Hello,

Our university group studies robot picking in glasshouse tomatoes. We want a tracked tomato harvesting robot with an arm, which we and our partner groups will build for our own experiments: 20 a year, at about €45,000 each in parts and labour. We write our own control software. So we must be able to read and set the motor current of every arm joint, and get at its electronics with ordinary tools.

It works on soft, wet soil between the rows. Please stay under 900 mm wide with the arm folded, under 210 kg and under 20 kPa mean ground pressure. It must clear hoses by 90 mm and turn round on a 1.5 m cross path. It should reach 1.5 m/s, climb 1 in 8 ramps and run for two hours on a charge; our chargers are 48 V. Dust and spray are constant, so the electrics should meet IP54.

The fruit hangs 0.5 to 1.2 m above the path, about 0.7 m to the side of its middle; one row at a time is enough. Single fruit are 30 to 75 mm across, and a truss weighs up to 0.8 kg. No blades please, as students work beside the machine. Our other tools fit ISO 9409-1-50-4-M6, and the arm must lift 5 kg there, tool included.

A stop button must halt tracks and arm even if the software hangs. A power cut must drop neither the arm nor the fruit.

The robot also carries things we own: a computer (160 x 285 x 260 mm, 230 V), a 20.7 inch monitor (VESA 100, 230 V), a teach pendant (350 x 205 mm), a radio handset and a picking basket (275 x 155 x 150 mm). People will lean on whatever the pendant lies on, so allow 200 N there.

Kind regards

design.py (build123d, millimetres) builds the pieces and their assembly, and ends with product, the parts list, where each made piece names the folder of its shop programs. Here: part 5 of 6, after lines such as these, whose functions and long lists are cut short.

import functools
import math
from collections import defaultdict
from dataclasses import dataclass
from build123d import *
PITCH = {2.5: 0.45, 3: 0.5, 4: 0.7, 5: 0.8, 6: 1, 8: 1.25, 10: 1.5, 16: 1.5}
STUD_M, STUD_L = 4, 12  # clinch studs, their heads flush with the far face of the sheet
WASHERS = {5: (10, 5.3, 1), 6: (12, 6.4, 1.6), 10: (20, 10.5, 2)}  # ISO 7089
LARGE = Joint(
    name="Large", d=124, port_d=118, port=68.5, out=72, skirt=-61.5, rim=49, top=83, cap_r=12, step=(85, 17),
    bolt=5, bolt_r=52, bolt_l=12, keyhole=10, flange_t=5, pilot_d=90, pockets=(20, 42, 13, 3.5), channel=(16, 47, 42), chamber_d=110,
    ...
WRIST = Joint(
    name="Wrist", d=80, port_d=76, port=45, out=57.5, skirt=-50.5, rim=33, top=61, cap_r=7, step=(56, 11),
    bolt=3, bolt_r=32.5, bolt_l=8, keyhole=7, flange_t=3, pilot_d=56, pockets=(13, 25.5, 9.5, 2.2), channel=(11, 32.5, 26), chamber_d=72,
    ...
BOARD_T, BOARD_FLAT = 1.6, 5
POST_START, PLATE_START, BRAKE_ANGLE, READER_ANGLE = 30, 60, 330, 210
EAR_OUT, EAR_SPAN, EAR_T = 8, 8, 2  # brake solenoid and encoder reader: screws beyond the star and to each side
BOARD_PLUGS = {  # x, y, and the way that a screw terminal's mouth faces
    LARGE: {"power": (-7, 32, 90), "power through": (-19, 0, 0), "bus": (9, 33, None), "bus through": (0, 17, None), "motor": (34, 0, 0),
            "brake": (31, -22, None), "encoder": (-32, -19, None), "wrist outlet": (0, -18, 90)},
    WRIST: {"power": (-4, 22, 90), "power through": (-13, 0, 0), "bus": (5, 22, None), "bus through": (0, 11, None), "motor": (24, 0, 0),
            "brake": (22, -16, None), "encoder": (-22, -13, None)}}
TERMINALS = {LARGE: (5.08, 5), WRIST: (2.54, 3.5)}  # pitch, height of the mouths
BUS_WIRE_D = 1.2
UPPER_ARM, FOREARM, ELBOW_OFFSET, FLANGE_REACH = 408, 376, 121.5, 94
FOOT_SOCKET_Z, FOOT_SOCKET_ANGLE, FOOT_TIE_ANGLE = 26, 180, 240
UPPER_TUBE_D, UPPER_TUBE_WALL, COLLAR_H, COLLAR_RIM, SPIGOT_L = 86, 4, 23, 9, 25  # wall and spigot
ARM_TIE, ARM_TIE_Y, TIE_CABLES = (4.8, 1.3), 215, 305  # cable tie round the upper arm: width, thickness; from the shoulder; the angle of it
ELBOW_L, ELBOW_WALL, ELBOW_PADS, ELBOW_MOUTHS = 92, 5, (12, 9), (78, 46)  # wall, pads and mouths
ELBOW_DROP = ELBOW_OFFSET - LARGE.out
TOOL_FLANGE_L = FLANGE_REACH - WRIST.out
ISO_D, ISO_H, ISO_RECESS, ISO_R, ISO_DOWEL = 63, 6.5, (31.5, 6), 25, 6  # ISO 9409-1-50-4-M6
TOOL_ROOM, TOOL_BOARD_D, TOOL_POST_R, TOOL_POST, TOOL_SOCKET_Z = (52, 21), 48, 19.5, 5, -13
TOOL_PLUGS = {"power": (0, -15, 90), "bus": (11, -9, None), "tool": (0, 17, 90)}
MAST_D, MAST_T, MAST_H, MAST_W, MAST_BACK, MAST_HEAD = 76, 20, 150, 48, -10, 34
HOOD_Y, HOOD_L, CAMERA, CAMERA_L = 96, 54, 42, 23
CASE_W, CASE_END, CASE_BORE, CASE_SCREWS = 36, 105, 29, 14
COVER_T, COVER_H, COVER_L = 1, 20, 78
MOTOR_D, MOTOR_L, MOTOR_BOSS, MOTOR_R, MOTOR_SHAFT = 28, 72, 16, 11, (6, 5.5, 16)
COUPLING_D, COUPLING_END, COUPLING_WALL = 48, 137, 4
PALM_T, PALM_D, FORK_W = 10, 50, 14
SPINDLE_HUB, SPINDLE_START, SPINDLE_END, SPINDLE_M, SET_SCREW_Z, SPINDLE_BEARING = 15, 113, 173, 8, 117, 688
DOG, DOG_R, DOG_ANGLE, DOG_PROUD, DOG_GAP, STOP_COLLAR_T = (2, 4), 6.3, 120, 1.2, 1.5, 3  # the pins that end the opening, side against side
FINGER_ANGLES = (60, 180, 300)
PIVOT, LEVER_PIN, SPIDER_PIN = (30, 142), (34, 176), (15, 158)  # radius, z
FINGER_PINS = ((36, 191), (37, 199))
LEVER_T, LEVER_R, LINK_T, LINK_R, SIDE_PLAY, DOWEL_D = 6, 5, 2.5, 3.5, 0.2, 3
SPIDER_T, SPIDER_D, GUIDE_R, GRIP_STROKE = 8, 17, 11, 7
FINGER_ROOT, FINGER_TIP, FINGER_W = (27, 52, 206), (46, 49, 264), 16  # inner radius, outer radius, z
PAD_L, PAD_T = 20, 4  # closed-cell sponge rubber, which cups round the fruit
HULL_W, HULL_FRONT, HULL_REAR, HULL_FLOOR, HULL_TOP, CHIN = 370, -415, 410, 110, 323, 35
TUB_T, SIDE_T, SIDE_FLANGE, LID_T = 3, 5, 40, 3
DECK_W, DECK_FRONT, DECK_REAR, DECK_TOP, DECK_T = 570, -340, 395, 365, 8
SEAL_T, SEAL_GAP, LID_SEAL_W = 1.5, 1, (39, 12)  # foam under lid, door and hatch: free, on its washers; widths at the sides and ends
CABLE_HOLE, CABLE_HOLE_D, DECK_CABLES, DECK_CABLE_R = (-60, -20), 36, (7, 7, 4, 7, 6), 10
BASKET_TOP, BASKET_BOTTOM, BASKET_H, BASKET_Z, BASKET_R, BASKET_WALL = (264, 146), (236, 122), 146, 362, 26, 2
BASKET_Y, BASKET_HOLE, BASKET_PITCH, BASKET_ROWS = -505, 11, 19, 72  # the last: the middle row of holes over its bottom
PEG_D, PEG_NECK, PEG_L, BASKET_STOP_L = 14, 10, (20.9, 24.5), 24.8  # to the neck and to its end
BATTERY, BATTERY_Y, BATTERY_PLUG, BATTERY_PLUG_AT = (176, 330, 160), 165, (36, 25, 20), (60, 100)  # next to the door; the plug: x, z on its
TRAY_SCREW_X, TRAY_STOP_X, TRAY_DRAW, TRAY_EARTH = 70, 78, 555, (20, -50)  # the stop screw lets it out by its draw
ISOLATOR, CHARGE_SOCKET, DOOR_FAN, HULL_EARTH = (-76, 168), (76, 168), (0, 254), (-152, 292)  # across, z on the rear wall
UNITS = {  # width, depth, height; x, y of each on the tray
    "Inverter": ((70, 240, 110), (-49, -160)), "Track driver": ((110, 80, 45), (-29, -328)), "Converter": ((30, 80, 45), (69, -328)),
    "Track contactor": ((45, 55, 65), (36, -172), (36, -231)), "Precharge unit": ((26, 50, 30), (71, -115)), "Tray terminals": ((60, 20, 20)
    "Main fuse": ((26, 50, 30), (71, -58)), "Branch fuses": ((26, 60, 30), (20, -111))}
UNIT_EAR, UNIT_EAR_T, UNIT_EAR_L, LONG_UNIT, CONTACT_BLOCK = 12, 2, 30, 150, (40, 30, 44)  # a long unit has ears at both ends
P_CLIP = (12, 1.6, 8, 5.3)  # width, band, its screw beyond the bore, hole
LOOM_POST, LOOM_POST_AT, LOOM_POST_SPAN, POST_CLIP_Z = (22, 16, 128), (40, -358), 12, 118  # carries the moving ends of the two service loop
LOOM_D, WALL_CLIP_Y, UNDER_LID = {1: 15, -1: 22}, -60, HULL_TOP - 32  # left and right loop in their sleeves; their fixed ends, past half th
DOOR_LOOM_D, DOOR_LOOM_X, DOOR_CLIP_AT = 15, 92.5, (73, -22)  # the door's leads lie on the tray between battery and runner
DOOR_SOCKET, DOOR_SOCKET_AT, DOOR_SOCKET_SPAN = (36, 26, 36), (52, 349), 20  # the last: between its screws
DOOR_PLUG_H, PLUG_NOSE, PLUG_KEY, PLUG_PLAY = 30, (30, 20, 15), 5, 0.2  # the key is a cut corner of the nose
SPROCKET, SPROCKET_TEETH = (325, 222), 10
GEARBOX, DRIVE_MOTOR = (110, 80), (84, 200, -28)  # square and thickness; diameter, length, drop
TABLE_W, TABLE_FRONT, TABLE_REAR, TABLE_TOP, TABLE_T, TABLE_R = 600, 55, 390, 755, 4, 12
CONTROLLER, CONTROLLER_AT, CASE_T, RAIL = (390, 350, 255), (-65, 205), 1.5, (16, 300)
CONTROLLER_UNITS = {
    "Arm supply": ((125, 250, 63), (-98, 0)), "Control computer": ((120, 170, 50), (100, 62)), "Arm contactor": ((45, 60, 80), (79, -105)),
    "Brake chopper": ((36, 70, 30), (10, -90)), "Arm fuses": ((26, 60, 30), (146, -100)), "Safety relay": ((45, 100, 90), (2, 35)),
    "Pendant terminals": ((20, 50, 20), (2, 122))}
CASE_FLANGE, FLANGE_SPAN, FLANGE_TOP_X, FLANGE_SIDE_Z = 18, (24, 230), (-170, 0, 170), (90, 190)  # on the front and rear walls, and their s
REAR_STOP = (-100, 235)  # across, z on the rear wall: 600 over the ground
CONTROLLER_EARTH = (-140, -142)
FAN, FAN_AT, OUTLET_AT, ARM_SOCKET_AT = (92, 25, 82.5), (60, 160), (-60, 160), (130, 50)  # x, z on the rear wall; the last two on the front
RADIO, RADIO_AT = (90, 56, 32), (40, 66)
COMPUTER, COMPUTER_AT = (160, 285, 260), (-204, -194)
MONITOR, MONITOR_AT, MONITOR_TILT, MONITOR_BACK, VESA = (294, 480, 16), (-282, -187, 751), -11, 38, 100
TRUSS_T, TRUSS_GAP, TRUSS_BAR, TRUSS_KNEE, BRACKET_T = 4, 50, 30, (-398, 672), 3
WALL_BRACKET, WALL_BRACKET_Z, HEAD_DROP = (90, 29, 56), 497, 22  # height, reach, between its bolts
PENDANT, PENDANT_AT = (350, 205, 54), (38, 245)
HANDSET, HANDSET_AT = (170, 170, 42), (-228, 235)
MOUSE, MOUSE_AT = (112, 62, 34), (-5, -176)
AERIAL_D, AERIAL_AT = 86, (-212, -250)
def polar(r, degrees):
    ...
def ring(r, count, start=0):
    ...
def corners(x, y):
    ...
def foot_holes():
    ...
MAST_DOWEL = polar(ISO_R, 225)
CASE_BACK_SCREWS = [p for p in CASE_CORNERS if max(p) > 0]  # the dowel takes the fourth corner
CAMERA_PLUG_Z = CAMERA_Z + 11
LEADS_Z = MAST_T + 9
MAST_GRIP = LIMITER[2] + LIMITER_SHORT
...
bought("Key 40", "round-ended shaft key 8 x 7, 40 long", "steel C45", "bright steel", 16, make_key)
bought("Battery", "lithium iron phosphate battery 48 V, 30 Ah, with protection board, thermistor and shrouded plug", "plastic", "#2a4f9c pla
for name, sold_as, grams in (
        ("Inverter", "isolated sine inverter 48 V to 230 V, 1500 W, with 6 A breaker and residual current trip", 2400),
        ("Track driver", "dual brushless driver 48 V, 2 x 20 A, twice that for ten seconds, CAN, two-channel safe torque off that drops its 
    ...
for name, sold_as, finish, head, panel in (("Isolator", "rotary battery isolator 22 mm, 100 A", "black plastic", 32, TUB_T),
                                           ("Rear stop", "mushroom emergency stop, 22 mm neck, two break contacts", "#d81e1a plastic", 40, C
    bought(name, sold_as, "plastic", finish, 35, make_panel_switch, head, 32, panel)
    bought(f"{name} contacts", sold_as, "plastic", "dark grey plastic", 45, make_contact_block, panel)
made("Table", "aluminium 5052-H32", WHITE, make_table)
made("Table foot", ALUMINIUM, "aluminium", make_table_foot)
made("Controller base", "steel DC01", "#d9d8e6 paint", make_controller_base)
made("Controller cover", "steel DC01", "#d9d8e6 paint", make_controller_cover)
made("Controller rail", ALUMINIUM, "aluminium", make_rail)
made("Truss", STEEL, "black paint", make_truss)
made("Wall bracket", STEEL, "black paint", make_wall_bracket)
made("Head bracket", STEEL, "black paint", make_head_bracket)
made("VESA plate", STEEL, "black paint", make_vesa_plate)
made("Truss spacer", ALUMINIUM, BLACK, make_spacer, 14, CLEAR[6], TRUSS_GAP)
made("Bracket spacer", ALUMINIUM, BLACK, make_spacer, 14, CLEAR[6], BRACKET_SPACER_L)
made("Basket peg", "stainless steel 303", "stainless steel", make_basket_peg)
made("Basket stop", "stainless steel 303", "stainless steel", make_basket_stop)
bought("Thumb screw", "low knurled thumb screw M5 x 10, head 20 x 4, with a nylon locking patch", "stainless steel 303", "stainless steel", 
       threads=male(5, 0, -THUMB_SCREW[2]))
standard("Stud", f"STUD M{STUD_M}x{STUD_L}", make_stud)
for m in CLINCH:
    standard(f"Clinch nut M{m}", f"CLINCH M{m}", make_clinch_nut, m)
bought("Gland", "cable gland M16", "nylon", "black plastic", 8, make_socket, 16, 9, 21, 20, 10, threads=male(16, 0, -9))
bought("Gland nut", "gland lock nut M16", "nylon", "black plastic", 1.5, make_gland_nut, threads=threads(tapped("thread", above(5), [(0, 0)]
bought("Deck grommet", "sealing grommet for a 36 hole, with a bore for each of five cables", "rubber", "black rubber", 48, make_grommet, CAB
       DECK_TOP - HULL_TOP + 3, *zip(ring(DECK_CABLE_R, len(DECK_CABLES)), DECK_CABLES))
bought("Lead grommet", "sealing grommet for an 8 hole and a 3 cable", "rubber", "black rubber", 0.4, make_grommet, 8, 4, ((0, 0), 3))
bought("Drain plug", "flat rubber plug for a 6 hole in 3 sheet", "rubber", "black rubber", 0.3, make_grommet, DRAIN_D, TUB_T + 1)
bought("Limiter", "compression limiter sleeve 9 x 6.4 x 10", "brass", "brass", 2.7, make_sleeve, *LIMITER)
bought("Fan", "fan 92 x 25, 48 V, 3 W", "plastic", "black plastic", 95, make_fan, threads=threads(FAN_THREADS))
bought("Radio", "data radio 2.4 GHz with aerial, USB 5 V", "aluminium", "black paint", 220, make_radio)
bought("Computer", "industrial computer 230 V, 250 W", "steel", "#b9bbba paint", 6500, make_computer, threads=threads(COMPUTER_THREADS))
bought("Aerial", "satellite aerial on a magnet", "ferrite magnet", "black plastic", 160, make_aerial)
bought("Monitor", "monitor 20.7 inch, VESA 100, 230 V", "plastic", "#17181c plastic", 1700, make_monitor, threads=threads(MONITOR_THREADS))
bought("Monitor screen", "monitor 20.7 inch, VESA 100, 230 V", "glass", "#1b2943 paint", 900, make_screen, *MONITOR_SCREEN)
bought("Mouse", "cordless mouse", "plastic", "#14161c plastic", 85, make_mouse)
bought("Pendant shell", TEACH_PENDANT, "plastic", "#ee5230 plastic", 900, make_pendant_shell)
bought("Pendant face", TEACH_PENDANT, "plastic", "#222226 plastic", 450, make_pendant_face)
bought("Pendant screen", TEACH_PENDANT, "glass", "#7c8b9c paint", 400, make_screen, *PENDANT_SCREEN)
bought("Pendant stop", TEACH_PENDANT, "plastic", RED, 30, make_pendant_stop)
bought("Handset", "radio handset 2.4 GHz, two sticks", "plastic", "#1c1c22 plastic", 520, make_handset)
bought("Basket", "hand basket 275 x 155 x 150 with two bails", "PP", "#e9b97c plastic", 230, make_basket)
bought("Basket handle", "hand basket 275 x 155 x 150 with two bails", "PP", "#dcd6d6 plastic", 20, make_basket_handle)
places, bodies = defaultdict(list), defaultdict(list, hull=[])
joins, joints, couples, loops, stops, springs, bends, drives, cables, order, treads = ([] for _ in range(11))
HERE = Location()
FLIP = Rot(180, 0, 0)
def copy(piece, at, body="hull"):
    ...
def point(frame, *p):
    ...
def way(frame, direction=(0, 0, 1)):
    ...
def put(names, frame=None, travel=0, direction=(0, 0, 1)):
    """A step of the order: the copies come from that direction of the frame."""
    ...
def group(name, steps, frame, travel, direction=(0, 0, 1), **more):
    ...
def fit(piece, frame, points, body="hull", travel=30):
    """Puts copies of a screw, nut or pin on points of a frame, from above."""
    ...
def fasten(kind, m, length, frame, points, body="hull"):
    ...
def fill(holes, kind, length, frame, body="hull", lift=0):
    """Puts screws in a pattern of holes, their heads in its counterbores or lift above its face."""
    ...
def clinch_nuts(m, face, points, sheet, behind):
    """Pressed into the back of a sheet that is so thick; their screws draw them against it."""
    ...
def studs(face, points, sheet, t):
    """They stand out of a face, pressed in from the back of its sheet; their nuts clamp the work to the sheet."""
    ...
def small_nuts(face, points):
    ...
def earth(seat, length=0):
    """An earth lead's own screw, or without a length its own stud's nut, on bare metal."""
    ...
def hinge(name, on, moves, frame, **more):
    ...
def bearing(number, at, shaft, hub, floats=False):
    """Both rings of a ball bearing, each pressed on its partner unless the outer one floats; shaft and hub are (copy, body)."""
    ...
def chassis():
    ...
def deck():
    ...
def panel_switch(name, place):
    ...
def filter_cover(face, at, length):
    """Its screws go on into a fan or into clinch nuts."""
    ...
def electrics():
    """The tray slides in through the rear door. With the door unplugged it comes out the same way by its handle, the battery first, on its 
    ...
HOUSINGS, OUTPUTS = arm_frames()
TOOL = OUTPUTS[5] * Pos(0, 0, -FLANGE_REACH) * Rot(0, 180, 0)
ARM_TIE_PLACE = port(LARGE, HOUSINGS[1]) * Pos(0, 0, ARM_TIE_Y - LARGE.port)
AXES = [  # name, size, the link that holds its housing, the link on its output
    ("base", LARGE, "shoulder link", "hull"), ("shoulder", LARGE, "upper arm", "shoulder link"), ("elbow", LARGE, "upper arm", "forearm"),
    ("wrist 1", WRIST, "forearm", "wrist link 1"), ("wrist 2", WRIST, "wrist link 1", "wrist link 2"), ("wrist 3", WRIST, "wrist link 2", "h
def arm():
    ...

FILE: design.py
def gripper():
    def part(piece, body="hand", at=HERE):
        return copy(piece, TOOL * at, body)

    def pins(length, frame, points, body, into):
        step = fit(dowel(DOWEL_D, length), frame * Pos(0, 0, -length / 2), points, body, length + 8)
        joins.extend([pin, piece, "press"] for pin in step["put"] for piece in into)
        return step

    back = (0, 0, -1)
    mast, case, coupling, palm = (part(p) for p in ("Mast", "Motor case", "Coupling", "Palm"))
    motor, shaft, spindle, spider = part("Grip motor"), part("Grip motor shaft", "spindle"), part("Spindle", "spindle"), part("Spider", "spider")
    grub = TOOL * SET_SCREW_HOLE.face.location * Pos(0, 0, MOTOR_SHAFT[1] - MOTOR_SHAFT[0] / 2 + 4 - SPINDLE_HUB / 2)
    thrust = bearing(SPINDLE_BEARING, TOOL * Pos(0, 0, COUPLING_END), (spindle, "spindle"), (palm, "hand"), floats=True)  # a grip draws it against the palm's shoulder
    guide = part(dowel(DOWEL_D, 28), at=Pos(GUIDE_R, 0, COUPLING_END))
    collar, lock = part("Stop collar", "spindle"), part(nut("ISO4035", SPINDLE_M), "spindle", Pos(0, 0, STOP_COLLAR_Z + STOP_COLLAR_T))
    dogs = [part(dowel(*DOG), "spider", Pos(*polar(DOG_R, DOG_ANGLE), STOP_COLLAR_Z - DOG_GAP + DOG_PROUD - DOG[1])),
            part(dowel(*DOG), "spindle", Pos(*COLLAR_DOG, STOP_COLLAR_Z - DOG_PROUD))]
    joins.extend([[guide, palm, "press"], [dogs[0], spider, "press"], [dogs[1], collar, "press"]])
    joins.append([lock, spindle, "glue"])  # thread locker, as on the set screw and on the screws inside the arm's joints
    leads = motor_case_holes()[4].face.location
    grommet, limiters = part("Lead grommet", at=leads), fit("Limiter", TOOL, ring(ISO_R, 4), "hand", 25)
    joins.extend([[grommet, case, "press"], *[[limiter, mast, "glue"] for limiter in limiters["put"]]])
    key = fit(dowel(ISO_DOWEL, 12), TOOL * Pos(0, 0, -6), [MAST_DOWEL], "hand")
    joins.append([key["put"][0], "Tool flange-1", "press"])
    washers = fit("Washer M6", TOOL * Pos(0, 0, MAST_GRIP), ring(ISO_R, 4), "hand", 40)
    carrier = [put(mast), limiters, washers, put(case, TOOL, 20), fasten("Cap screw", 3, 20, TOOL * Pos(0, 0, 6) * FLIP, [(x, -y) for x, y in CASE_BACK_SCREWS], "hand"),
               put(grommet, TOOL * leads, 6), put(part("Camera hood"), TOOL, 20), put(part("Camera"), TOOL, HOOD_L),
               fasten("Cap screw", 3, 40, TOOL * Pos(0, 0, MAST_T - 6) * FLIP, CAMERA_THREADS.at, "hand")]
    pressed = group("spindle", [put(spindle), put(thrust, TOOL, 45)], TOOL, 20)  # its hub stands on the anvil, before it meets the motor
    drive = [put([motor, shaft]), *pressed, fasten("Set screw", 3, 4, grub, [(0, 0)], "spindle"), put(coupling, TOOL, 80),
             fasten("Cap screw", 3, 8, TOOL * Pos(0, 0, CASE_END + COUPLING_WALL), MOTOR_THREADS.at, "hand")]
    hand = [key, *group("mast", carrier, TOOL, 20), fasten("Cap screw", 6, 20, TOOL * Pos(0, 0, MAST_GRIP + WASHERS[6][2]), ring(ISO_R, 4), "hand"),
            put(part("Motor cover"), TOOL, 30, (0, -1, 0)), *[fill(h, "Button screw", 5, TOOL, "hand", COVER_T) for h in motor_case_holes()[2:4]],
            *group("grip drive", drive, TOOL, 90), put(palm, TOOL, 45), fill(palm_holes()[0], "Cap screw", 45, TOOL, "hand"),
            *group("spider", [put(spider), put(dogs[0], TOOL, 8)], TOOL, 25), put(guide, TOOL, 40),
            *group("stop collar", [put(collar), put(dogs[1], TOOL, 8)], TOOL, 15), put(lock, TOOL, 15)]
    for k, angle in enumerate(FINGER_ANGLES, 1):
        plane, finger, link = finger_plane(angle).location, f"finger {k}", f"link {k}"
        at = TOOL * plane
        lever, tip, pad = part("Lever", finger, plane), part("Finger", finger, plane), part("Finger pad", finger, plane * pad_place())
        cheeks = [part("Link", link, plane * Pos(0, 0, z)) for z in (LEVER_T / 2 + SIDE_PLAY, -LEVER_T / 2 - SIDE_PLAY - LINK_T)]
        joins.append([pad, tip, "glue"])
        along = (*(Vector(FINGER_PINS[1]) - Vector(PIVOT)).normalized(),)
        hand += [*group(finger, [put(lever), put(tip, at, 25, along), pins(FINGER_W, at, FINGER_PINS, finger, [lever]), put(pad, at * pad_place(), 5)], at, 40, (1, 0, 0)),
                 pins(FORK_W, at, [PIVOT], "hand", [palm]), put(cheeks[0], at, 6), put(cheeks[1], at, 6, back), pins(12, at, [SPIDER_PIN, LEVER_PIN], link, cheeks)]
        hinge(finger, "hand", finger, at * Pos(*PIVOT), range=[0, 17.3])
        hinge(link, "spider", link, at * Pos(*SPIDER_PIN))
        loops.append({"between": [link, finger], "at": point(at, *LEVER_PIN, 0), "axis": way(at)})
    order.extend(hand)
    lead = PITCH[SPINDLE_M]
    hinge("grip", "hand", "spindle", TOOL, range=[0, 360 * GRIP_STROKE / lead])
    joints.append({"name": "spider", "type": "slide", "on": "hand", "moves": "spider", "at": point(TOOL, 0, 0, SPIDER_PIN[1]), "axis": way(TOOL), "range": [-GRIP_STROKE, 0]})
    couples.append({"follows": "spider", "drive": "grip", "ratio": -lead / 360, "between": [spider, spindle]})
    stops.extend([{"joint": "grip", "at": 0, "between": dogs}, {"joint": "spider", "at": -GRIP_STROKE, "between": [spider, palm]}])
    # the encoder places the fingers; the driver's current, set to 0.3 to 0.4 A, ends a grip at 5 to 8 N a finger
    drives.append({"joint": "grip", "by": [motor, shaft], "rated": 0.2, "peak": 0.25, "speed": 1320, "brake": False})  # the peak at the driver's 1 A; the screw locks itself


# ---------------------------------------------------------------- deck equipment
CONTROLLER_PLACE, COMPUTER_PLACE = Pos(*CONTROLLER_AT, DECK_TOP), Pos(*COMPUTER_AT, DECK_TOP)
PENDANT_PLACE = Pos(*PENDANT_AT, TABLE_TOP)


def round_the_flanges(step, inward):
    """What goes in through the open top of the controller, and then out to its place on a wall."""
    return {"put": step["put"], "path": [[c * step["travel"] for c in step["from"]], [0, inward, 0], [0, 0, CONTROLLER[2]]]}


def controller():
    at = CONTROLLER_PLACE
    base, floor = copy("Controller base", at), at * Pos(0, 0, CASE_T)
    flanges = [(at * Pos(0, 0, CONTROLLER[2]), TOP_SCREWS), *[(at * controller_side(side).location, SIDE_SCREWS) for side in (-1, 1)]]
    rear, front = at * controller_wall(1).location, at * controller_wall(-1).location
    steps = [put(base), studs(floor, CONTROLLER_STUDS, base, CASE_T),
             round_the_flanges(clinch_nuts(4, front, fan_screws(OUTLET_AT), base, CASE_T), CASE_FLANGE)]
    for face, points in flanges:
        for side in (-1, 1):
            on_wall = [p for p in points if side * (point(face, *p)[1] - CONTROLLER_AT[1]) > 0]
            steps.append(round_the_flanges(clinch_nuts(4, face, on_wall, base, 2 * CASE_T), -side * CASE_FLANGE))
    button, contacts = panel_switch("Rear stop", rear * Pos(*REAR_STOP))
    steps += [fit("Gland", front, CONTROLLER_GLANDS, travel=12),
              round_the_flanges(fit("Gland nut", front * Pos(0, 0, -CASE_T) * FLIP, [(x, -z) for x, z in CONTROLLER_GLANDS], travel=10), CASE_FLANGE),
              *earth(floor * Pos(*CONTROLLER_EARTH))]
    for name, (size, middle) in CONTROLLER_UNITS.items():
        steps += [put(copy(name, floor * Pos(*middle)), HERE, 260), small_nuts(floor * Pos(0, 0, UNIT_EAR_T), unit_screws(size, middle))]
    steps += [round_the_flanges(put(copy("Fan", rear * Pos(*FAN_AT, -CASE_T)), rear, 5, (0, 0, -1)), -CASE_FLANGE), *filter_cover(rear, FAN_AT, 16),
              *filter_cover(front, OUTLET_AT, 10), button, round_the_flanges(contacts, -CASE_FLANGE)]
    order.extend(group("controller", steps, HERE, 60))
    rails = [floor * Pos(RAIL_X, 0), floor * Rot(0, 0, 180) * Pos(RAIL_X, 0)]
    for rail in rails:
        order.extend([put(copy("Controller rail", rail), HERE, 260), fill(rail_holes()[0], "Cap screw", 25, rail)])
    cover, top = copy("Controller cover", at), at * Pos(0, 0, CONTROLLER[2])
    order.extend([*group("controller cover", [put(cover), clinch_nuts(4, top, RADIO_SCREWS, cover, CASE_T)], HERE, 270),
                  *[fill(rail_holes()[1], "Button screw", 8, rail, lift=CASE_T) for rail in rails], *[fasten("Button screw", 4, 8, face, points) for face, points in flanges],
                  put(copy("Radio", Pos(*RADIO_AT, DECK_TOP + CONTROLLER[2])), HERE, 20), fasten("Cap screw", 4, 6, top * Pos(0, 0, UNIT_EAR_T), RADIO_SCREWS)])


def table():
    feet = [Pos(x, y, DECK_TOP) * Rot(0, 0, 0 if x > 0 else 180) for x, y in TABLE_FEET]
    down, sideways = table_foot_holes()
    for foot in feet:
        order.extend([put(copy("Table foot", foot), HERE, 20), fill(down, "Cap screw", 30, foot)])
    order.extend([put(top := copy("Table", HERE), HERE, 430), *[fill(sideways, "Button screw", 12, foot, lift=TABLE_T) for foot in feet]])
    pendant = [copy("Pendant shell", PENDANT_PLACE), copy("Pendant face", PENDANT_PLACE),
               copy("Pendant screen", PENDANT_PLACE * Pos(PENDANT_SCREEN_X, 0, PENDANT[2])), copy("Pendant stop", PENDANT_PLACE * Pos(*PENDANT_STOP, PENDANT[2]))]
    handset = copy("Handset", Pos(*HANDSET_AT, TABLE_TOP))
    joins.extend([[pendant[0], top, "rests"], [handset, top, "rests"]])
    order.extend([put(pendant, HERE, 30), put(handset, HERE, 30)])


def computer():
    case, aerial = copy("Computer", COMPUTER_PLACE), copy("Aerial", Pos(*AERIAL_AT, DECK_TOP + COMPUTER[2]))
    wall = Plane((WALL_X, MONITOR_Y, WALL_BRACKET_Z), (0, 0, 1), (-1, 0, 0)).location
    order.extend([put(case, HERE, 280), fasten("Cap screw", 5, 10, COMPUTER_PLACE * Pos(0, 0, UNIT_EAR_T), COMPUTER_EARS), put(aerial, HERE, 20),
                  put(copy("Wall bracket", wall), wall, 20), fasten("Button screw", 5, 10, wall * Pos(0, 0, BRACKET_T), [(x, 0) for x in (-36, 0, 36)])])
    under = MONITOR_PLACE * Pos(0, 0, -MONITOR_BACK) * FLIP
    plate, head = copy("VESA plate", under), copy("Head bracket", under * Pos(0, 0, BRACKET_T))
    screen = [copy("Monitor", MONITOR_PLACE), copy("Monitor screen", MONITOR_PLACE)]
    mouse = copy("Mouse", MONITOR_PLACE * Pos(*MOUSE_AT))
    joins.extend([[aerial, case, "magnet"], [plate, head, "weld"], [mouse, screen[1], "rests"]])
    front = Plane.XZ.offset(TRUSS_GAP / 2 - MONITOR_Y).location
    rear, bolts = front * Pos(0, 0, -TRUSS_GAP - TRUSS_T), WALL_BOLTS + HEAD_BOLTS + [TRUSS_KNEE]
    inside = front * Pos(0, 0, -(TRUSS_GAP + BRACKET_SPACER_L) / 2)
    spacers = [[copy("Bracket spacer", inside * Pos(*p)) for p in pair] for pair in (WALL_BOLTS, HEAD_BOLTS)]
    order.extend([put(spacers[0], wall, 30), put(copy("Truss", front), front, 20), put(copy("Truss", rear), front, 20, (0, 0, -1)),
                  put(copy("Truss spacer", front * Pos(*TRUSS_KNEE, -TRUSS_GAP)), HERE, 60),
                  *group("monitor", [put(plate), put(head, under, 20), put(spacers[1], under, 30), put(screen, MONITOR_PLACE, 20), fasten("Cap screw", 4, 10, under * Pos(0, 0, BRACKET_T), MONITOR_THREADS.at)],
                         MONITOR_PLACE, 60),
                  fasten("Cap screw", 6, 70, front * Pos(0, 0, TRUSS_T), bolts), fit(nut("ISO10511", 6), rear * FLIP, [(x, -z) for x, z in bolts], travel=16),
                  put(mouse, MONITOR_PLACE, 20)])


def basket():
    """It hangs on the two pegs, shut in by their thumb screws, and leans on the two stops."""
    at = Pos(0, BASKET_Y, BASKET_LOW)
    bails = [copy("Basket handle", at * Pos(0, 0, BASKET_H) * Rot(0, 0, a)) for a in (0, 180)]
    hamper = copy("Basket", at)
    screws = fit("Thumb screw", NOSE.location * Pos(0, 0, PEG_L[1]), PEGS)["put"]
    order.extend([{"put": [hamper, *bails], "path": [[0, 0, PEG_DROP], [0, -60, 0]]}, {"put": screws, "path": [[0, -30, 0], [0, 0, BASKET_H]]}])


# ---------------------------------------------------------------- wiring
def spots(body, frame, *points):
    return [(body, (frame * Pos(*p)).position) for p in points]


def fixed(*points):
    return spots("hull", HERE, *points)


def laid_way(d, route):
    """The way of a cable that is laid from corner to corner, each corner rounded."""
    ways = [(b - a).normalized() for (_, a), (_, b) in zip(route, route[1:])]
    through = [(*route[0], ways[0])]
    for k, (body, corner) in enumerate(route[1:-1], 1):
        before, after = ways[k - 1], ways[k]
        room = min((corner - through[-1][1]).length - 0.1, (route[k + 1][1] - corner).length * (0.98 if k == len(ways) - 1 else 0.5))
        back = min(room, 4 * d * math.tan(math.radians(before.get_angle(after)) / 2))
        through += [(body, corner - before * back, before), (body, corner + after * back, after)] if back > 0.2 else [(body, corner, after)]
    return [*through, (*route[-1], ways[-1])]


def wire(d, colour, route):
    add_cable(d, colour, laid_way(d, route))


def slack(d, colour, route, laid=0):
    """Laid along its first points, then hanging in a smooth curve; the first and the last two points give the way of its plugs."""
    ways = [(route[min(k + 1, len(route) - 1)][1] - route[max(k - 1, 0)][1]).normalized() for k in range(len(route))]
    add_cable(d, colour, (laid_way(d, route[:laid]) if laid else []) + [(*spot, along) for spot, along in zip(route, ways)][laid:])


def add_cable(d, colour, through):
    cables.append({"d": d, "finish": f"{colour} rubber", "through": [[body, [round(c, 2) for c in p], [round(c, 4) for c in along]] for body, p, along in through]})


def bus_wire_d(j, n):
    return j.wire_d if n < 2 else BUS_WIRE_D


def mouth(place, size, pole, top):
    """Where a wire ends in a screw terminal on a board's top; pole counts from the terminal's middle."""
    (x, y, facing), (pitch, height) = place, TERMINALS[size]
    return (*shifted((x, y), polar(pole * pitch, facing + 90)), top + height)


def from_plug(j, plug, pole, to):
    """From an upright plug of a drive board, up and over to a place beside or in the board."""
    x, y, _ = BOARD_PLUGS[j][plug]
    top = j.board_z + BOARD_T
    return [(x + 2 * pole, y, top), (x + 2 * pole, y, top + 14), (*to, top + 14)]


def through_tube(k, n, outlet="power through"):
    """Bus wire n from the board of joint k down its cable tube."""
    _, j, held, driven = AXES[k]
    pole, top, apart = n % 2 - 0.5, j.board_z + BOARD_T, 0.55 * bus_wire_d(j, n)
    if n < 2:
        facing = BOARD_PLUGS[j][outlet][2]
        end = mouth(BOARD_PLUGS[j][outlet], j if outlet == "power through" else WRIST, pole, top)
        place = shifted(polar(-0.7, facing), polar(2 * pole * apart, facing + 90))
        start = [end, (*place, end[2])]
    else:
        place = (0.11 * j.tube_d, 2 * pole * apart)
        start = from_plug(j, "bus through", pole, place)
    return spots(held, HOUSINGS[k], *start, (*place, j.board_z - 12)) + spots(driven, HOUSINGS[k], (*place, -j.out + 6))


def through_port(k, n):
    """Bus wire n from the board of joint k, past its flat and down the channel to the port."""
    _, j, held, _ = AXES[k]
    x, flat, channel = (-0.5, -1.5, 0.5, 1.5)[n] * 1.05 * j.wire_d, j.board_d / 2 - BOARD_FLAT + 3.8, j.channel[1] + 0.9 * j.wire_d
    if n < 2:
        end = mouth(BOARD_PLUGS[j]["power"], j, n - 0.5, j.board_z + BOARD_T)
        start = [end, (end[0], flat, end[2])]
    else:
        start = from_plug(j, "bus", n - 2.5, (x + 2, flat))
    return spots(held, HOUSINGS[k], *start, (start[-1][0], flat, j.plate_top + 11), (x, channel, j.plate_z + 3), (0.5 * x, channel, (n % 2 - 0.5) * j.wire_d))


def arm_wiring():
    socket = FOOT_AT * foot_holes()[3].face.location
    elbow = OUTPUTS[2] * Pos(0, 0, -LARGE.out)
    flange, board = OUTPUTS[5] * Pos(0, 0, -WRIST.out), -TOOL_ROOM[1] + TOOL_POST + BOARD_T
    for n, colour in enumerate(("red", "black", "blue", "white")):
        (x, y), thick, thin = corners(1.4, 1.4)[n], bus_wire_d(LARGE, n), bus_wire_d(WRIST, n)
        wire(thick, colour, through_tube(0, n) + spots("hull", FOOT_AT, (x, y, FOOT_SOCKET_Z + y)) + spots("hull", socket, (x, y, -10)))
        wire(thick, colour, through_port(0, n) + through_tube(1, n)[::-1])
        wire(thick, colour, through_port(1, n) + spots("upper arm", HOUSINGS[1], (3 * x, UPPER_ARM / 2, 3 * y)) + through_port(2, n)[::-1])
        wire(thin, colour, through_tube(2, n, "wrist outlet") + spots("forearm", elbow, (x, y, y - ELBOW_DROP), (x, FOREARM - ELBOW_L, y - ELBOW_DROP)) + through_port(3, n)[::-1])
        for k in (3, 4):
            wire(thin, colour, through_tube(k, n) + through_port(k + 1, n)[::-1])
        if n < 2:
            end = mouth(TOOL_PLUGS["power"], WRIST, n - 0.5, board)
            last = [(end[0], 0, end[2]), end]
        else:
            x, y = shifted(TOOL_PLUGS["bus"], (2 * n - 5, 0))
            last = [(1, 0, board + 9.5), (x, y, board + 9.5), (x, y, board)]
        wire(thin, colour, through_tube(5, n) + spots("hand", flange, *last))
    for k, (_, j, held, _) in enumerate(AXES):
        d, top = round(0.8 * j.wire_d, 1), j.board_z + BOARD_T
        for phase in (-1, 0, 1):
            end, high = mouth(BOARD_PLUGS[j]["motor"], j, phase, top), top + j.posts[1] + 1
            turn, beside = j.board_d / 2 - 1, (1.05 * d * (phase + 3), j.board_d / 2 - BOARD_FLAT + 0.7 * d)
            winding = (1.05 * d * phase, j.stator_d / 2 - 6, j.stator_z + j.stack + j.winding)
            wire(d, "yellow", spots(held, HOUSINGS[k], end, (turn, end[1], end[2]), (turn, end[1], high), (beside[0] + 4, end[1], high), (*beside, high),
                                    (*beside, j.plate_top + 12), winding))
        for plug, angle, colour in (("brake", BRAKE_ANGLE, "orange"), ("encoder", READER_ANGLE, "grey")):
            edge, unit = polar(j.board_d / 2 + 0.6, angle), polar(j.star_d / 2 + EAR_OUT + 4, angle)
            start = BOARD_PLUGS[j][plug][:2]
            wire(0.8, colour, spots(held, HOUSINGS[k], (*start, top), (*start, top + 8), (*edge, top + 8), (*edge, j.plate_top + 7), (*unit, j.plate_top + 7)))
    wire(1.6, "grey", spots("hand", flange, (*TOOL_PLUGS["tool"][:2], TOOL_SOCKET_Z), (0, TOOL_ROOM[0] / 2 + 2, TOOL_SOCKET_Z)))
    plug, around = TOOL_SOCKET_Z + TOOL_FLANGE_L, MAST_W / 2 + 9
    wire(3, "black", spots("hand", TOOL, (0, 51, -plug), (0, 66, -plug), (around, 66, -plug), (around, 62, 62), (0, 62, 62), (0, 44, LEADS_Z), (0, -6, LEADS_Z)))


def lug(name, across=0, along=0, which=0):
    """A terminal on the top of a boxed unit."""
    (_, _, height), *middles = {**UNITS, **CONTROLLER_UNITS}[name]
    at = shifted(middles[which], (across, along))
    return (*at, TRAY_TOP + height) if name in UNITS else (*shifted(CONTROLLER_AT, at), DECK_TOP + CASE_T + height)


def arch(d, colour, start, end, z, *via):
    wire(d, colour, fixed(start, (*start[:2], z), *[(*p, z) for p in via], (*end[:2], z), end))


def behind_door(at, depth, across=0, up=0):
    return across - at[0], HULL_REAR + SEAL_GAP - depth, at[1] + up


LEFT_LOOM = [(-3, 0), (3.5, -1), (1.5, 4.5)]  # phases, Hall sensors, earth
RIGHT_LOOM = [polar(7, a) for a in (180, 0, 120, 240, 60, 300)]  # phases and the five deck cables, round the Hall sensors' cable


def service_loop(side, place, start, z, *via):
    """From a terminal on the tray, at height z to the post and up through its clip; then free, out to a hull side, in line with the clip there.
    place: where the lead lies in its loom."""
    (x, up), (a, b) = clip_eye(LOOM_D[side]), place
    post, wall = point(LOOM_POST_PLACE * post_clip_seat(side).location, x + a, 0, up + b), point(wall_clip_seat(side).location, x + b, 0, up + a)
    rise = [(*start[:2], z)] if z > start[2] else []
    return [start, *rise, *[(*p, z) for p in via], (*post[:2], z), (*post[:2], wall[2]), (wall[0], post[1], wall[2])]


def along_wall(loop, y):
    """A service loop's lead, on through the wall's clip as far as y."""
    return [*loop, (loop[-1][0], y, loop[-1][2])]


def door_lead(d, colour, start, over, in_clip, in_lane, pole, top, *door):
    """From a terminal over (y, z) to the tray's edge, through the clip and past the battery to the door socket;
    from the plug it stands up in a bight, which lets the door come off far enough for a hand to pull the plug."""
    eye, (x, y, height) = shifted(clip_eye(DOOR_LOOM_D), in_clip), (*DOOR_SOCKET_AT, TRAY_TOP + DOOR_SOCKET[2] + DOOR_PLUG_H)
    lane, low = shifted((DOOR_LOOM_X, TRAY_TOP), in_lane)
    over_ears, plug = low + UNIT_EAR_T + 5, shifted((x, y), pole)
    clip = [point(DOOR_CLIP_PLACE, eye[0], end * (P_CLIP[0] / 2 + 2), eye[1]) for end in (1, -1)]
    wire(d, colour, fixed(start, (*start[:2], over[1]), (lane, *over), (lane, over[0], over_ears), (lane, lug("Main fuse")[1], over_ears), *clip,
                          (lane, BATTERY_Y - BATTERY[1] / 2 + 10, low), (lane, y + in_lane[0], low), (x + DOOR_SOCKET[0] / 2, y + in_lane[0], low)))
    wire(d, colour, fixed((*plug, height), (*plug, top), (*door[0][:2], top), *door))


def hull_wiring():
    plus, minus = [(BATTERY_PLUG_AT[0] + dx, BATTERY_Y - BATTERY[1] / 2 - BATTERY_PLUG[1], TRAY_TOP + BATTERY_PLUG_AT[1]) for dx in (8, -8)]
    fuse, common = lug("Main fuse", -3, 8), lug("Track driver", 42, 26)
    wire(7, "red", fixed(plus, (*fuse[:2], plus[2]), fuse))
    isolator = [behind_door(ISOLATOR, CONTACT_BLOCK[2] / 2, dx, CONTACT_BLOCK[1] / 2) for dx in (-6, 12)]
    door_lead(7, "red", lug("Main fuse", 5, -14), (-130, 200), (0, 3.5), (0, 10.5), (-1, -4), 290, isolator[0])
    door_lead(7, "red", lug("Track contactor", 12, 15), (-160, 222), (0, -3.5), (0, 3.5), (11, -4), 290, isolator[1])
    arch(6, "red", lug("Track contactor", 12, -15), lug("Track contactor", 12, 15, 1), 222)
    arch(6, "red", lug("Track contactor", 12, -15, 1), lug("Track driver", 42, 8), 228)
    for dx, dy in ((-4, 15), (4, -15)):  # the resistor lies across the second contactor
        arch(2, "red", lug("Precharge unit", dx, -15), lug("Track contactor", 4, dy, 1), 212 + dx)
    arch(6, "red", lug("Track contactor", 0, 15), lug("Branch fuses", 0, -10), 228)
    arch(5, "red", lug("Branch fuses", -6, 4), lug("Inverter", 20, 20), 268)
    arch(3, "red", lug("Branch fuses", 6, -22), lug("Converter", 6, 28), 240)
    wire(7, "black", fixed(minus, (minus[0], -60, minus[2]), (0, -110, minus[2] + 20), (0, -260, minus[2] + 20), (*common[:2], minus[2] + 20), common))
    arch(5, "black", lug("Track driver", 14, 26), lug("Inverter", 20, -90), 268)
    arch(3, "black", lug("Track driver", 42, -8), lug("Converter", -6, -8), 195)
    for colour, side, fan, charge in (("red", -1, (lug("Branch fuses", 0, 22), (-82, 182)), (lug("Main fuse", -7, -18), (-96, 188))),
                                      ("black", 1, (lug("Track driver", 51, 37), (-82, 264)), (lug("Track driver", 46, 35), (-96, 256)))):
        door_lead(2, colour, *fan, (-5 * side, 3), (side, 18.5), (-12, 8 + 2 * side), 294 + 2 * side,
                  *[behind_door(DOOR_FAN, FAN[1] + ahead, 3 * side - 39, -32) for ahead in (10, 0)])
        door_lead(3.5, colour, *charge, (-4.5 * side, 0), (2 * side, 15.5), (-12, 3 * side - 5), 284 + 3 * side,
                  *[behind_door(CHARGE_SOCKET, depth, -2 * side) for depth in (36 - 3 * side, 4)])
    for side, in_loom, z in ((-1, (RIGHT_LOOM[0], (0, 0)), 218), (1, LEFT_LOOM[:2], 204)):  # phases, and Hall sensors with the brake
        motor = (side * (HULL_W / 2 - SIDE_T - GEARBOX[1] / 2), SPROCKET[0] - 130, SPROCKET[1] + DRIVE_MOTOR[2] + DRIVE_MOTOR[0] / 2 - 4)
        for (d, colour, dy, lower, behind), place in zip(((8, "orange", -8, 0, 40), (5, "grey", -26, 7, 10)), in_loom):
            round_post = [(0, LOOM_POST_AT[1] + clip_eye(LOOM_D[1])[0] + place[0])] if side > 0 else []
            route = along_wall(service_loop(side, place, lug("Track driver", side * 14 - 14, dy), z - lower, *round_post), motor[1] + behind - 90)
            wire(d, colour, fixed(*route, (motor[0], motor[1] + behind, route[-1][2]), (motor[0], motor[1] + behind, motor[2])))
    for n in range(2):  # each contactor's coil and mirror contact; the second coil waits for the precharge
        arch(4, "yellow", lug("Tray terminals", -22 + 8 * n), lug("Precharge unit", 6, 12) if n else lug("Track contactor", -14, -10), 214 + 20 * n)
    arch(4, "yellow", lug("Precharge unit", -6, 4), lug("Track contactor", -14, 0, 1), 246)
    arch(4, "yellow", lug("Tray terminals", -4), lug("Track driver", 28, 26), 202)  # the driver's two stop inputs
    arch(3, "yellow", lug("Tray terminals", 22), lug("Converter", -6, 14), 198)
    tray, hull = (*TRAY_EARTH, TRAY_TOP + 6), behind_door(HULL_EARTH, SEAL_GAP + STUD_L)
    arch(4, "green", lug("Inverter", 24, 104), tray, 262)
    route = along_wall(service_loop(1, LEFT_LOOM[2], tray, 220, (-6, -80), (-6, -250), (70, -330)), SPROCKET[0] - 40)
    wire(4, "green", fixed(*route, (hull[0], 370, hull[2]), hull))


def from_hull(n, start, z, *via):
    """Deck cable n from the tray, by the right service loop and up through the grommet."""
    x, y = shifted(CABLE_HOLE, ring(DECK_CABLE_R, len(DECK_CABLES))[n])
    route = along_wall(service_loop(-1, RIGHT_LOOM[n + 1], start, z, *via), y)
    return [*route, (x, y, route[-1][2]), (x, y, DECK_TOP + 30)]

def from_inverter(n, across):
    """Deck cable n from an outlet in the inverter's front end."""
    x, y, top = lug("Inverter", across, -UNITS["Inverter"][0][1] / 2)
    return from_hull(n, (x, y, top - 20), top - 20, (x, y - 24))


def into_controller(k):
    x, z = CONTROLLER_GLANDS[k]
    return [(CONTROLLER_AT[0] + x, CONTROLLER_AT[1] - CONTROLLER[1] / 2 + y, DECK_TOP + z) for y in (-48, 36)]


def deck_wiring():
    high, socket = DECK_TOP + 130, (FOOT_AT * foot_holes()[3].face.location * Pos(0, 0, 40)).position
    back, face, top = COMPUTER_AT[1] + COMPUTER[1] / 2, COMPUTER_AT[1] - COMPUTER[1] / 2 - 1, DECK_TOP + COMPUTER[2]

    def down_to(end):
        return [(*end[:2], high), end]

    def inside(k, end):
        outside, gland = into_controller(k)
        return [outside, gland, (*gland[:2], high), *down_to(end)]

    *supply, grommet = from_inverter(1, -22)
    wire(7, "black", fixed(*supply, (*grommet[:2], DECK_TOP + 50), *inside(3, lug("Arm supply", 0, -100))[1:]))
    wire(9, "black", fixed(socket, (-40, socket.Y, socket.Z), (-40, -130, DECK_TOP + 12), (25, -70, DECK_TOP + 50), *inside(1, lug("Arm contactor", 0, 15))))
    wire(7, "yellow", fixed(*from_hull(0, lug("Tray terminals", 8), 212, (22, -340)), (-15, -60, DECK_TOP + 50), *inside(2, lug("Safety relay", -10, -36))))
    for dx in (-7, 7):  # the two channels of the stop button, and of the pendant's
        stop = (CONTROLLER_AT[0] - REAR_STOP[0] + dx, CONTROLLER_AT[1] + CONTROLLER[1] / 2 - CASE_T - CONTACT_BLOCK[2], DECK_TOP + REAR_STOP[1])
        end = lug("Safety relay", 12, 16 - dx)
        wire(3, "yellow", fixed(stop, (stop[0], end[1], stop[2]), (*end[:2], stop[2]), end))
        arch(3, "yellow", lug("Pendant terminals", 0.7 * dx, -16), lug("Safety relay", 0.7 * dx - 6, 40), high - 20)
    arch(4, "yellow", lug("Safety relay", 12, -36), lug("Arm contactor", 14, 22), high - 16)  # its coils and mirror contacts
    arch(3, "yellow", lug("Safety relay", 12, -12), lug("Control computer", -42, -20), high - 20)  # tells it of the stop, and takes its reset
    arch(4, "blue", lug("Pendant terminals", 0, 16), lug("Control computer", -42, 50), high - 50)
    wire(5, "blue", fixed((-150, back, DECK_TOP + 50), (-150, back + 22, DECK_TOP + 50), (-95, -45, DECK_TOP + 50), *inside(4, lug("Control computer", -42, -60))))
    wire(4, "grey", fixed(*from_hull(2, lug("Track driver", -42, -26), 191), (-170, -14, DECK_TOP + 30), (-170, back, DECK_TOP + 30)))
    arch(4, "red", lug("Arm supply", 42, -60), lug("Arm fuses", -6, 20), high - 8)
    arch(4, "red", lug("Arm fuses", -6, -20), lug("Arm contactor", -8, -15), high - 24)
    arch(4, "black", lug("Arm supply", 42, -46), lug("Arm contactor", 8, -15), high - 16)
    for colour, dy in (("red", 0), ("black", -9)):
        arch(3, colour, lug("Arm contactor", -16, 8 + dy), lug("Brake chopper", 0, 8 + 2 * dy), high - 22)
    arch(3, "green", lug("Arm supply", -42, -100), (*shifted(CONTROLLER_AT, CONTROLLER_EARTH), DECK_TOP + STUD_L), high - 36)
    arch(3, "red", lug("Arm fuses", 6, 20), lug("Control computer", 42, -20), high - 30)
    arch(3, "black", lug("Arm supply", 42, 92), lug("Control computer", -42, 30), high - 36)
    fan, end = (CONTROLLER_AT[0] - FAN_AT[0], CONTROLLER_AT[1] + CONTROLLER[1] / 2 - CASE_T - 12, DECK_TOP + FAN_AT[1] - FAN[0] / 2), lug("Control computer", -28, 65)
    for dx, colour in ((0, "red"), (-14, "black")):
        wire(2, colour, spots("hull", Pos(dx, 0, 0), fan, (*fan[:2], fan[2] - 20), (*end[:2], fan[2] - 20), end))
    pendant = (PENDANT_AT[0] + 140, PENDANT_AT[1] - PENDANT[1] / 2 + 8, TABLE_TOP + 18)
    wire(6, "black", fixed(pendant, (pendant[0], TABLE_FRONT - 22, pendant[2]), (pendant[0] + 20, TABLE_FRONT - 22, high + 40), (150, -18, DECK_TOP + 50), *inside(0, lug("Pendant terminals"))))
    radio = (RADIO_AT[0] - RADIO[0] / 2, RADIO_AT[1] - 24, DECK_TOP + CONTROLLER[2] + 20)
    slack(4, "black", fixed(radio, (-30, 36, radio[2] + 6), (-90, 0, radio[2] + 4), (-135, -12, top - 50), (-140, back + 14, top - 90), (-140, back, top - 92)))
    aerial = (AERIAL_AT[0] + 20, AERIAL_AT[1] - AERIAL_D / 2 + 6, top + 8)
    slack(3, "black", fixed(aerial, (-180, face + 8, top + 14), (-165, face - 28, top - 20), (-160, face - 26, top - 90), (-152, face - 10, top - 108), (-152, face + 2, top - 109)))

    mains = (COMPUTER_AT[0] - 54, face + 2, DECK_TOP + 76)
    beside = COMPUTER_AT[0] + COMPUTER[0] / 2 + 30
    wire(7, "black", fixed(*from_inverter(3, -4), (beside, -90, DECK_TOP + 14), (beside, face - 62, DECK_TOP + 14), (mains[0], face - 62, mains[2]), mains))
    monitor = [(MONITOR_PLACE * Pos(-40, y, z)).position for y in (120, 100) for z in (-MONITOR_BACK, -MONITOR_BACK - 45)]
    for n, start in enumerate((from_inverter(4, 14), [(-230, back, DECK_TOP + 60), (-230, back + 40, DECK_TOP + 60)])):  # mains and video; the spare length hangs in coils
        x = WALL_X - 8 - 24 * n
        coils = [(x - 2.6 * turn - a / 140, -100 - 48 * math.sin(math.radians(a)), DECK_TOP + 150 - (88 - 8 * turn) * math.cos(math.radians(a))) for turn in range(3) for a in range(0, 360, 60)]
        lead = [(-150, 0, DECK_TOP + 20 + 20 * n), (x - 6, -2, DECK_TOP + 30)][n:]
        rise = [(x - 12, -50, DECK_TOP + 130), (x - 10, -56, top)]
        route = fixed(*start, *lead, (x, -75, DECK_TOP + 52), *coils, *rise, monitor[2 * n + 1], monitor[2 * n])
        slack(6, "black", route, laid=len(start) + 1)

    camera, arm = CAMERA / 2, UPPER_TUBE_D / 2 + ARM_TIE[1] + 2
    for n in range(2):  # the camera's data and supply, tied on the base joint's cap, on the upper arm and on the first wrist joint's cap; the loops allow the full reach
        s = 9 * n
        route = fixed((-198 + 4 * s, face + 2, 600 - 10 * s), (-200 + 4 * s, face - 26, 585 - 10 * s), (-196 + 2 * s, face - 48, 470 - s), (-135 + s, face - 22, 390), (-40 + s, -318, 398 + s))
        route += spots("shoulder link", HOUSINGS[0], (-72 + 4 * s, -62 - 1.6 * s, 10), (-18 + 2 * s, -62, 80), (0.5 * s - 2, 0, LARGE.top + 7))
        route += spots("upper arm", HERE, (160 + s, -215, 598), (215 + s, -185, 580 + s), (208 + s, -175, 638))
        route += spots("upper arm", ARM_TIE_PLACE, *[(*polar(arm + out, TIE_CABLES + 6 * n), z) for out, z in ((11, -38), (0.5, 2), (13, 48))])
        route += spots("forearm", HERE, (140 + s, -185, 800 - s), (190, -205 - s, 745), (195 + s, -222 - s, 640 + s), (295, -244, 572 + s), (402 + s, -262, 650))
        route += spots("forearm", HOUSINGS[3], (0, 2 - 0.5 * s, WRIST.top + 7), (42, 8 - s, WRIST.top + 5), (66, 2 - s, 34))
        route += spots("hand", TOOL, (-55, -58 - s, -22), (15, -64 - s, -14), (72 + s, -10, 10), (76 + s, HOOD_Y - 22, CAMERA_PLUG_Z - 10),
                       (camera + 16, HOOD_Y + 0.5 * s - 2.2, CAMERA_PLUG_Z), (camera, HOOD_Y + 0.5 * s - 2.2, CAMERA_PLUG_Z))
        slack(4, "white", route)


def wiring():
    arm_wiring()
    hull_wiring()
    deck_wiring()


if __name__ == "__main__":
    for stage in (chassis, electrics, deck, arm, gripper, controller, computer, table, basket, wiring):
        stage()

    def copies(piece):
        shape = catalogue[piece][0]()
        return [at * shape for at in places[piece]]

    assembly = Compound(children=[
        *copies("Hull tub"),  # Hull tub
        *copies("Hull side left"),  # Hull side left
        *copies("Hull side right"),  # Hull side right
        *copies("Clinch nut M4"),  # Clinch nut M4
        *copies("Stud"),  # Stud
        *copies("Earth lug"),  # Earth lug
        *copies("Lock nut M4"),  # Lock nut M4
        *copies("Drain plug"),  # Drain plug
        *copies("Bearing carrier"),  # Bearing carrier
        *copies("Drive shaft"),  # Drive shaft
        *copies("Bearing 6005 inner ring"),  # Bearing 6005 inner ring
        *copies("Bearing 6005 outer ring"),  # Bearing 6005 outer ring
        *copies("Shaft seal"),  # Shaft seal
        *copies("Circlip"),  # Circlip
        *copies("Key 40"),  # Key 40
        *copies("Track motor"),  # Track motor
        *copies("Track motor output"),  # Track motor output
        *copies("Sprocket"),  # Sprocket
        *copies("Cap screw M8x25"),  # Cap screw M8x25
        *copies("End washer"),  # End washer
        *copies("Lock washer M8"),  # Lock washer M8
        *copies("Button screw M8x16"),  # Button screw M8x16
        *copies("Pivot pin"),  # Pivot pin
        *copies("Frame pin"),  # Frame pin
        *copies("Frame plate"),  # Frame plate
        *copies("Large washer"),  # Large washer
        *copies("Button screw M5x12"),  # Button screw M5x12
        *copies("Rear swing arm"),  # Rear swing arm
        *copies("Arm bush"),  # Arm bush
        *copies("Wheel axle"),  # Wheel axle
        *copies("Bearing 6002 inner ring"),  # Bearing 6002 inner ring
        *copies("Bearing 6002 outer ring"),  # Bearing 6002 outer ring
        *copies("Road wheel"),  # Road wheel
        *copies("Lock washer M6"),  # Lock washer M6
        *copies("Cap screw M6x16"),  # Cap screw M6x16
        *copies("Shock absorber"),  # Shock absorber
        *copies("Dowel 8x40"),  # Dowel 8x40
        *copies("Swing arm"),  # Swing arm
        *copies("Wheel hub"),  # Wheel hub
        *copies("Button screw M5x14"),  # Button screw M5x14
        *copies("Idler"),  # Idler
        *copies("Idler axle"),  # Idler axle
        *copies("Frame spacer"),  # Frame spacer
        *copies("Tension bar"),  # Tension bar
        *copies("Recoil guide"),  # Recoil guide
        *copies("Recoil spring"),  # Recoil spring
        *copies("Recoil abutment"),  # Recoil abutment
        *copies("Bolt M8x130"),  # Bolt M8x130
        *copies("Lock nut M8"),  # Lock nut M8
        *copies("Tension block"),  # Tension block
        *copies("Tension rod"),  # Tension rod
        *copies("Lock nut M6"),  # Lock nut M6
        *copies("Recoil sleeve"),  # Recoil sleeve
        *copies("Tension spring"),  # Tension spring
        *copies("Button screw M6x30"),  # Button screw M6x30
        *copies("Frame stay"),  # Frame stay
        *copies("Washer M10"),  # Washer M10
        *copies("Cap screw M10x140"),  # Cap screw M10x140
        *copies("Lock nut M10"),  # Lock nut M10
        *copies("Track"),  # Track
        *copies("Hatch"),  # Hatch
        *copies("Hatch seal"),  # Hatch seal
        *copies("Washer M5"),  # Washer M5
        *copies("Button screw M4x10"),  # Button screw M4x10
        *copies("Basket peg"),  # Basket peg
        *copies("Basket stop"),  # Basket stop
        *copies("Cap screw M5x12"),  # Cap screw M5x12
        *copies("Tray runner"),  # Tray runner
        *copies("Tray rest"),  # Tray rest
        *copies("Tray"),  # Tray
        *copies("Cap screw M4x6"),  # Cap screw M4x6
        *copies("Tray handle"),  # Tray handle
        *copies("Door socket"),  # Door socket
        *copies("Door plug"),  # Door plug
        *copies("Loom post"),  # Loom post
        *copies("Loom clip 15"),  # Loom clip 15
        *copies("Loom clip 22"),  # Loom clip 22
        *copies("Sunk screw M5x14"),  # Sunk screw M5x14
        *copies("Inverter"),  # Inverter
        *copies("Track driver"),  # Track driver
        *copies("Converter"),  # Converter
        *copies("Track contactor"),  # Track contactor
        *copies("Precharge unit"),  # Precharge unit
        *copies("Tray terminals"),  # Tray terminals
        *copies("Main fuse"),  # Main fuse
        *copies("Branch fuses"),  # Branch fuses
        *copies("Battery strap"),  # Battery strap
        *copies("Strap pad"),  # Strap pad
        *copies("Battery"),  # Battery
        *copies("Cap screw M5x16"),  # Cap screw M5x16
        *copies("Door"),  # Door
        *copies("Door seal"),  # Door seal
        *copies("Fan"),  # Fan
        *copies("Filter"),  # Filter
        *copies("Filter seal"),  # Filter seal
        *copies("Button screw M4x16"),  # Button screw M4x16
        *copies("Charging socket"),  # Charging socket
        *copies("Gland nut"),  # Gland nut
        *copies("Isolator"),  # Isolator
        *copies("Isolator contacts"),  # Isolator contacts
        *copies("Lid"),  # Lid
        *copies("Lid seal"),  # Lid seal
        *copies("Clinch nut M5"),  # Clinch nut M5
        *copies("Button screw M5x10"),  # Button screw M5x10
        *copies("Deck spacer"),  # Deck spacer
        *copies("Deck"),  # Deck
        *copies("Sunk screw M5x50"),  # Sunk screw M5x50
        *copies("Sunk screw M5x45"),  # Sunk screw M5x45
        *copies("Deck grommet"),  # Deck grommet
        *copies("Large housing"),  # Large housing
        *copies("Large stator"),  # Large stator
        *copies("Large windings"),  # Large windings
        *copies("Large reducer case"),  # Large reducer case
        *copies("Large reducer output"),  # Large reducer output
        *copies("Large reducer input"),  # Large reducer input
        *copies("Large rotor shaft"),  # Large rotor shaft
        *copies("Large rotor"),  # Large rotor
        *copies("Large tube bush"),  # Large tube bush
        *copies("Large bearing plate"),  # Large bearing plate
        *copies("Large output flange"),  # Large output flange
        *copies("Large cable tube"),  # Large cable tube
        *copies("Large liner"),  # Large liner
        *copies("Large motor ring"),  # Large motor ring
        *copies("Large output ring"),  # Large output ring
        *copies("Bearing 6805 inner ring"),  # Bearing 6805 inner ring
        *copies("Bearing 6805 outer ring"),  # Bearing 6805 outer ring
        *copies("Large clutch spacer"),  # Large clutch spacer
        *copies("Large pressure ring"),  # Large pressure ring
        *copies("Large friction washer"),  # Large friction washer
        *copies("Large brake star"),  # Large brake star
        *copies("Large clutch spring"),  # Large clutch spring
        *copies("Large clutch shim"),  # Large clutch shim
        *copies("Brake solenoid"),  # Brake solenoid
        *copies("Brake pin"),  # Brake pin
        *copies("Cap screw M3x8"),  # Cap screw M3x8
        *copies("Cap screw M4x16"),  # Cap screw M4x16
        *copies("Large bearing spring"),  # Large bearing spring
        *copies("Cap screw M4x12"),  # Cap screw M4x12
        *copies("Cap screw M4x10"),  # Cap screw M4x10
        *copies("Encoder reader"),  # Encoder reader
        *copies("Cap screw M2.5x6"),  # Cap screw M2.5x6
        *copies("Post 20"),  # Post 20
        *copies("Large drive board"),  # Large drive board
        *copies("Post 25"),  # Post 25
        *copies("Large cap gasket"),  # Large cap gasket
        *copies("Large cap"),  # Large cap
        *copies("Tie mount"),  # Tie mount
        *copies("Wrist housing"),  # Wrist housing
        *copies("Wrist stator"),  # Wrist stator
        *copies("Wrist windings"),  # Wrist windings
        *copies("Wrist reducer case"),  # Wrist reducer case
        *copies("Wrist reducer output"),  # Wrist reducer output
        *copies("Wrist reducer input"),  # Wrist reducer input
        *copies("Wrist rotor shaft"),  # Wrist rotor shaft
        *copies("Wrist rotor"),  # Wrist rotor
        *copies("Wrist tube bush"),  # Wrist tube bush
        *copies("Wrist bearing plate"),  # Wrist bearing plate
        *copies("Wrist output flange"),  # Wrist output flange
        *copies("Wrist cable tube"),  # Wrist cable tube
        *copies("Wrist liner"),  # Wrist liner
        *copies("Wrist motor ring"),  # Wrist motor ring
        *copies("Wrist output ring"),  # Wrist output ring
        *copies("Bearing 6802 inner ring"),  # Bearing 6802 inner ring
        *copies("Bearing 6802 outer ring"),  # Bearing 6802 outer ring
        *copies("Wrist clutch spacer"),  # Wrist clutch spacer
        *copies("Wrist pressure ring"),  # Wrist pressure ring
        *copies("Wrist friction washer"),  # Wrist friction washer
        *copies("Wrist brake star"),  # Wrist brake star
        *copies("Wrist clutch spring"),  # Wrist clutch spring
        *copies("Wrist clutch shim"),  # Wrist clutch shim
        *copies("Small circlip"),  # Small circlip
        *copies("Cap screw M2.5x8"),  # Cap screw M2.5x8
        *copies("Cap screw M3x12"),  # Cap screw M3x12
        *copies("Wrist bearing spring"),  # Wrist bearing spring
        *copies("Post 18"),  # Post 18
        *copies("Wrist drive board"),  # Wrist drive board
        *copies("Post 12"),  # Post 12
        *copies("Wrist cap gasket"),  # Wrist cap gasket
        *copies("Wrist cap"),  # Wrist cap
        *copies("Dowel 6x16"),  # Dowel 6x16
        *copies("Foot"),  # Foot
        *copies("Cap screw M8x20"),  # Cap screw M8x20
        *copies("Arm socket"),  # Arm socket
        *copies("Bolt M5x12"),  # Bolt M5x12
        *copies("Cap screw M3x16"),  # Cap screw M3x16
        *copies("Large band"),  # Large band
        *copies("Upper arm collar"),  # Upper arm collar
        *copies("Upper arm tube"),  # Upper arm tube
        *copies("Dowel 4x6"),  # Dowel 4x6
        *copies("Arm tie"),  # Arm tie
        *copies("Elbow"),  # Elbow
        *copies("Bolt M3x8"),  # Bolt M3x8
        *copies("Forearm end"),  # Forearm end
        *copies("Forearm tube"),  # Forearm tube
        *copies("Wrist band"),  # Wrist band
        *copies("Tool flange"),  # Tool flange
        *copies("Post 5"),  # Post 5
        *copies("Tool board"),  # Tool board
        *copies("Cap screw M3x5"),  # Cap screw M3x5
        *copies("Tool socket"),  # Tool socket
        *copies("Mast"),  # Mast
        *copies("Motor case"),  # Motor case
        *copies("Coupling"),  # Coupling
        *copies("Palm"),  # Palm
        *copies("Grip motor"),  # Grip motor
        *copies("Grip motor shaft"),  # Grip motor shaft
        *copies("Spindle"),  # Spindle
        *copies("Spider"),  # Spider
        *copies("Bearing 688 inner ring"),  # Bearing 688 inner ring
        *copies("Bearing 688 outer ring"),  # Bearing 688 outer ring
        *copies("Dowel 3x28"),  # Dowel 3x28
        *copies("Stop collar"),  # Stop collar
        *copies("Thin nut M8"),  # Thin nut M8
        *copies("Dowel 2x4"),  # Dowel 2x4
        *copies("Lead grommet"),  # Lead grommet
        *copies("Limiter"),  # Limiter
        *copies("Washer M6"),  # Washer M6
        *copies("Dowel 6x12"),  # Dowel 6x12
        *copies("Cap screw M3x20"),  # Cap screw M3x20
        *copies("Camera hood"),  # Camera hood
        *copies("Camera"),  # Camera
        *copies("Cap screw M3x40"),  # Cap screw M3x40
        *copies("Set screw M3x4"),  # Set screw M3x4
        *copies("Cap screw M6x20"),  # Cap screw M6x20
        *copies("Motor cover"),  # Motor cover
        *copies("Button screw M3x5"),  # Button screw M3x5
        *copies("Cap screw M3x45"),  # Cap screw M3x45
        *copies("Lever"),  # Lever
        *copies("Finger"),  # Finger
        *copies("Finger pad"),  # Finger pad
        *copies("Link"),  # Link
        *copies("Dowel 3x16"),  # Dowel 3x16
        *copies("Dowel 3x14"),  # Dowel 3x14
        *copies("Dowel 3x12"),  # Dowel 3x12
        *copies("Controller base"),  # Controller base
        *copies("Rear stop"),  # Rear stop
        *copies("Rear stop contacts"),  # Rear stop contacts
        *copies("Gland"),  # Gland
        *copies("Arm supply"),  # Arm supply
        *copies("Control computer"),  # Control computer
        *copies("Arm contactor"),  # Arm contactor
        *copies("Brake chopper"),  # Brake chopper
        *copies("Arm fuses"),  # Arm fuses
        *copies("Safety relay"),  # Safety relay
        *copies("Pendant terminals"),  # Pendant terminals
        *copies("Controller rail"),  # Controller rail
        *copies("Cap screw M5x25"),  # Cap screw M5x25
        *copies("Controller cover"),  # Controller cover
        *copies("Button screw M4x8"),  # Button screw M4x8
        *copies("Radio"),  # Radio
        *copies("Computer"),  # Computer
        *copies("Aerial"),  # Aerial
        *copies("Cap screw M5x10"),  # Cap screw M5x10
        *copies("Wall bracket"),  # Wall bracket
        *copies("VESA plate"),  # VESA plate
        *copies("Head bracket"),  # Head bracket
        *copies("Monitor"),  # Monitor
        *copies("Monitor screen"),  # Monitor screen
        *copies("Mouse"),  # Mouse
        *copies("Bracket spacer"),  # Bracket spacer
        *copies("Truss"),  # Truss
        *copies("Truss spacer"),  # Truss spacer
        *copies("Cap screw M6x70"),  # Cap screw M6x70
        *copies("Table foot"),  # Table foot
        *copies("Cap screw M5x30"),  # Cap screw M5x30
        *copies("Table"),  # Table
        *copies("Pendant shell"),  # Pendant shell
        *copies("Pendant face"),  # Pendant face
        *copies("Pendant screen"),  # Pendant screen
        *copies("Pendant stop"),  # Pendant stop
        *copies("Handset"),  # Handset
        *copies("Basket handle"),  # Basket handle
        *copies("Basket"),  # Basket
        *copies("Thumb screw"),  # Thumb screw
    ])

    product = {
        "name": "Tracked tomato harvesting robot",
        "yearly": 20,
        "pieces": {piece: catalogue[piece][1] for piece in places},
        "bodies": dict(bodies),
        "joins": joins,
        "joints": joints,
        "stops": stops,
        "loops": loops,
        "couples": couples,
        "springs": springs,
        "bends": bends,
        "rolls": {"along": [0, -1, 0], "wheels": treads, "driven_by": treads[0][0]},  # the sprockets drive the belts, on which these wheels run
        "drives": drives,
        "tools": [{"on": "Tool flange-1", "at": point(TOOL, 0, 0, 0), "payload_kg": 5},  # the arm's rating, the gripper included
                  {"on": "Palm-1", "at": point(TOOL, 0, 0, FINGER_KNEE + PAD_L / 2), "payload_kg": 0.8}],  # a truss of tomatoes between the pads
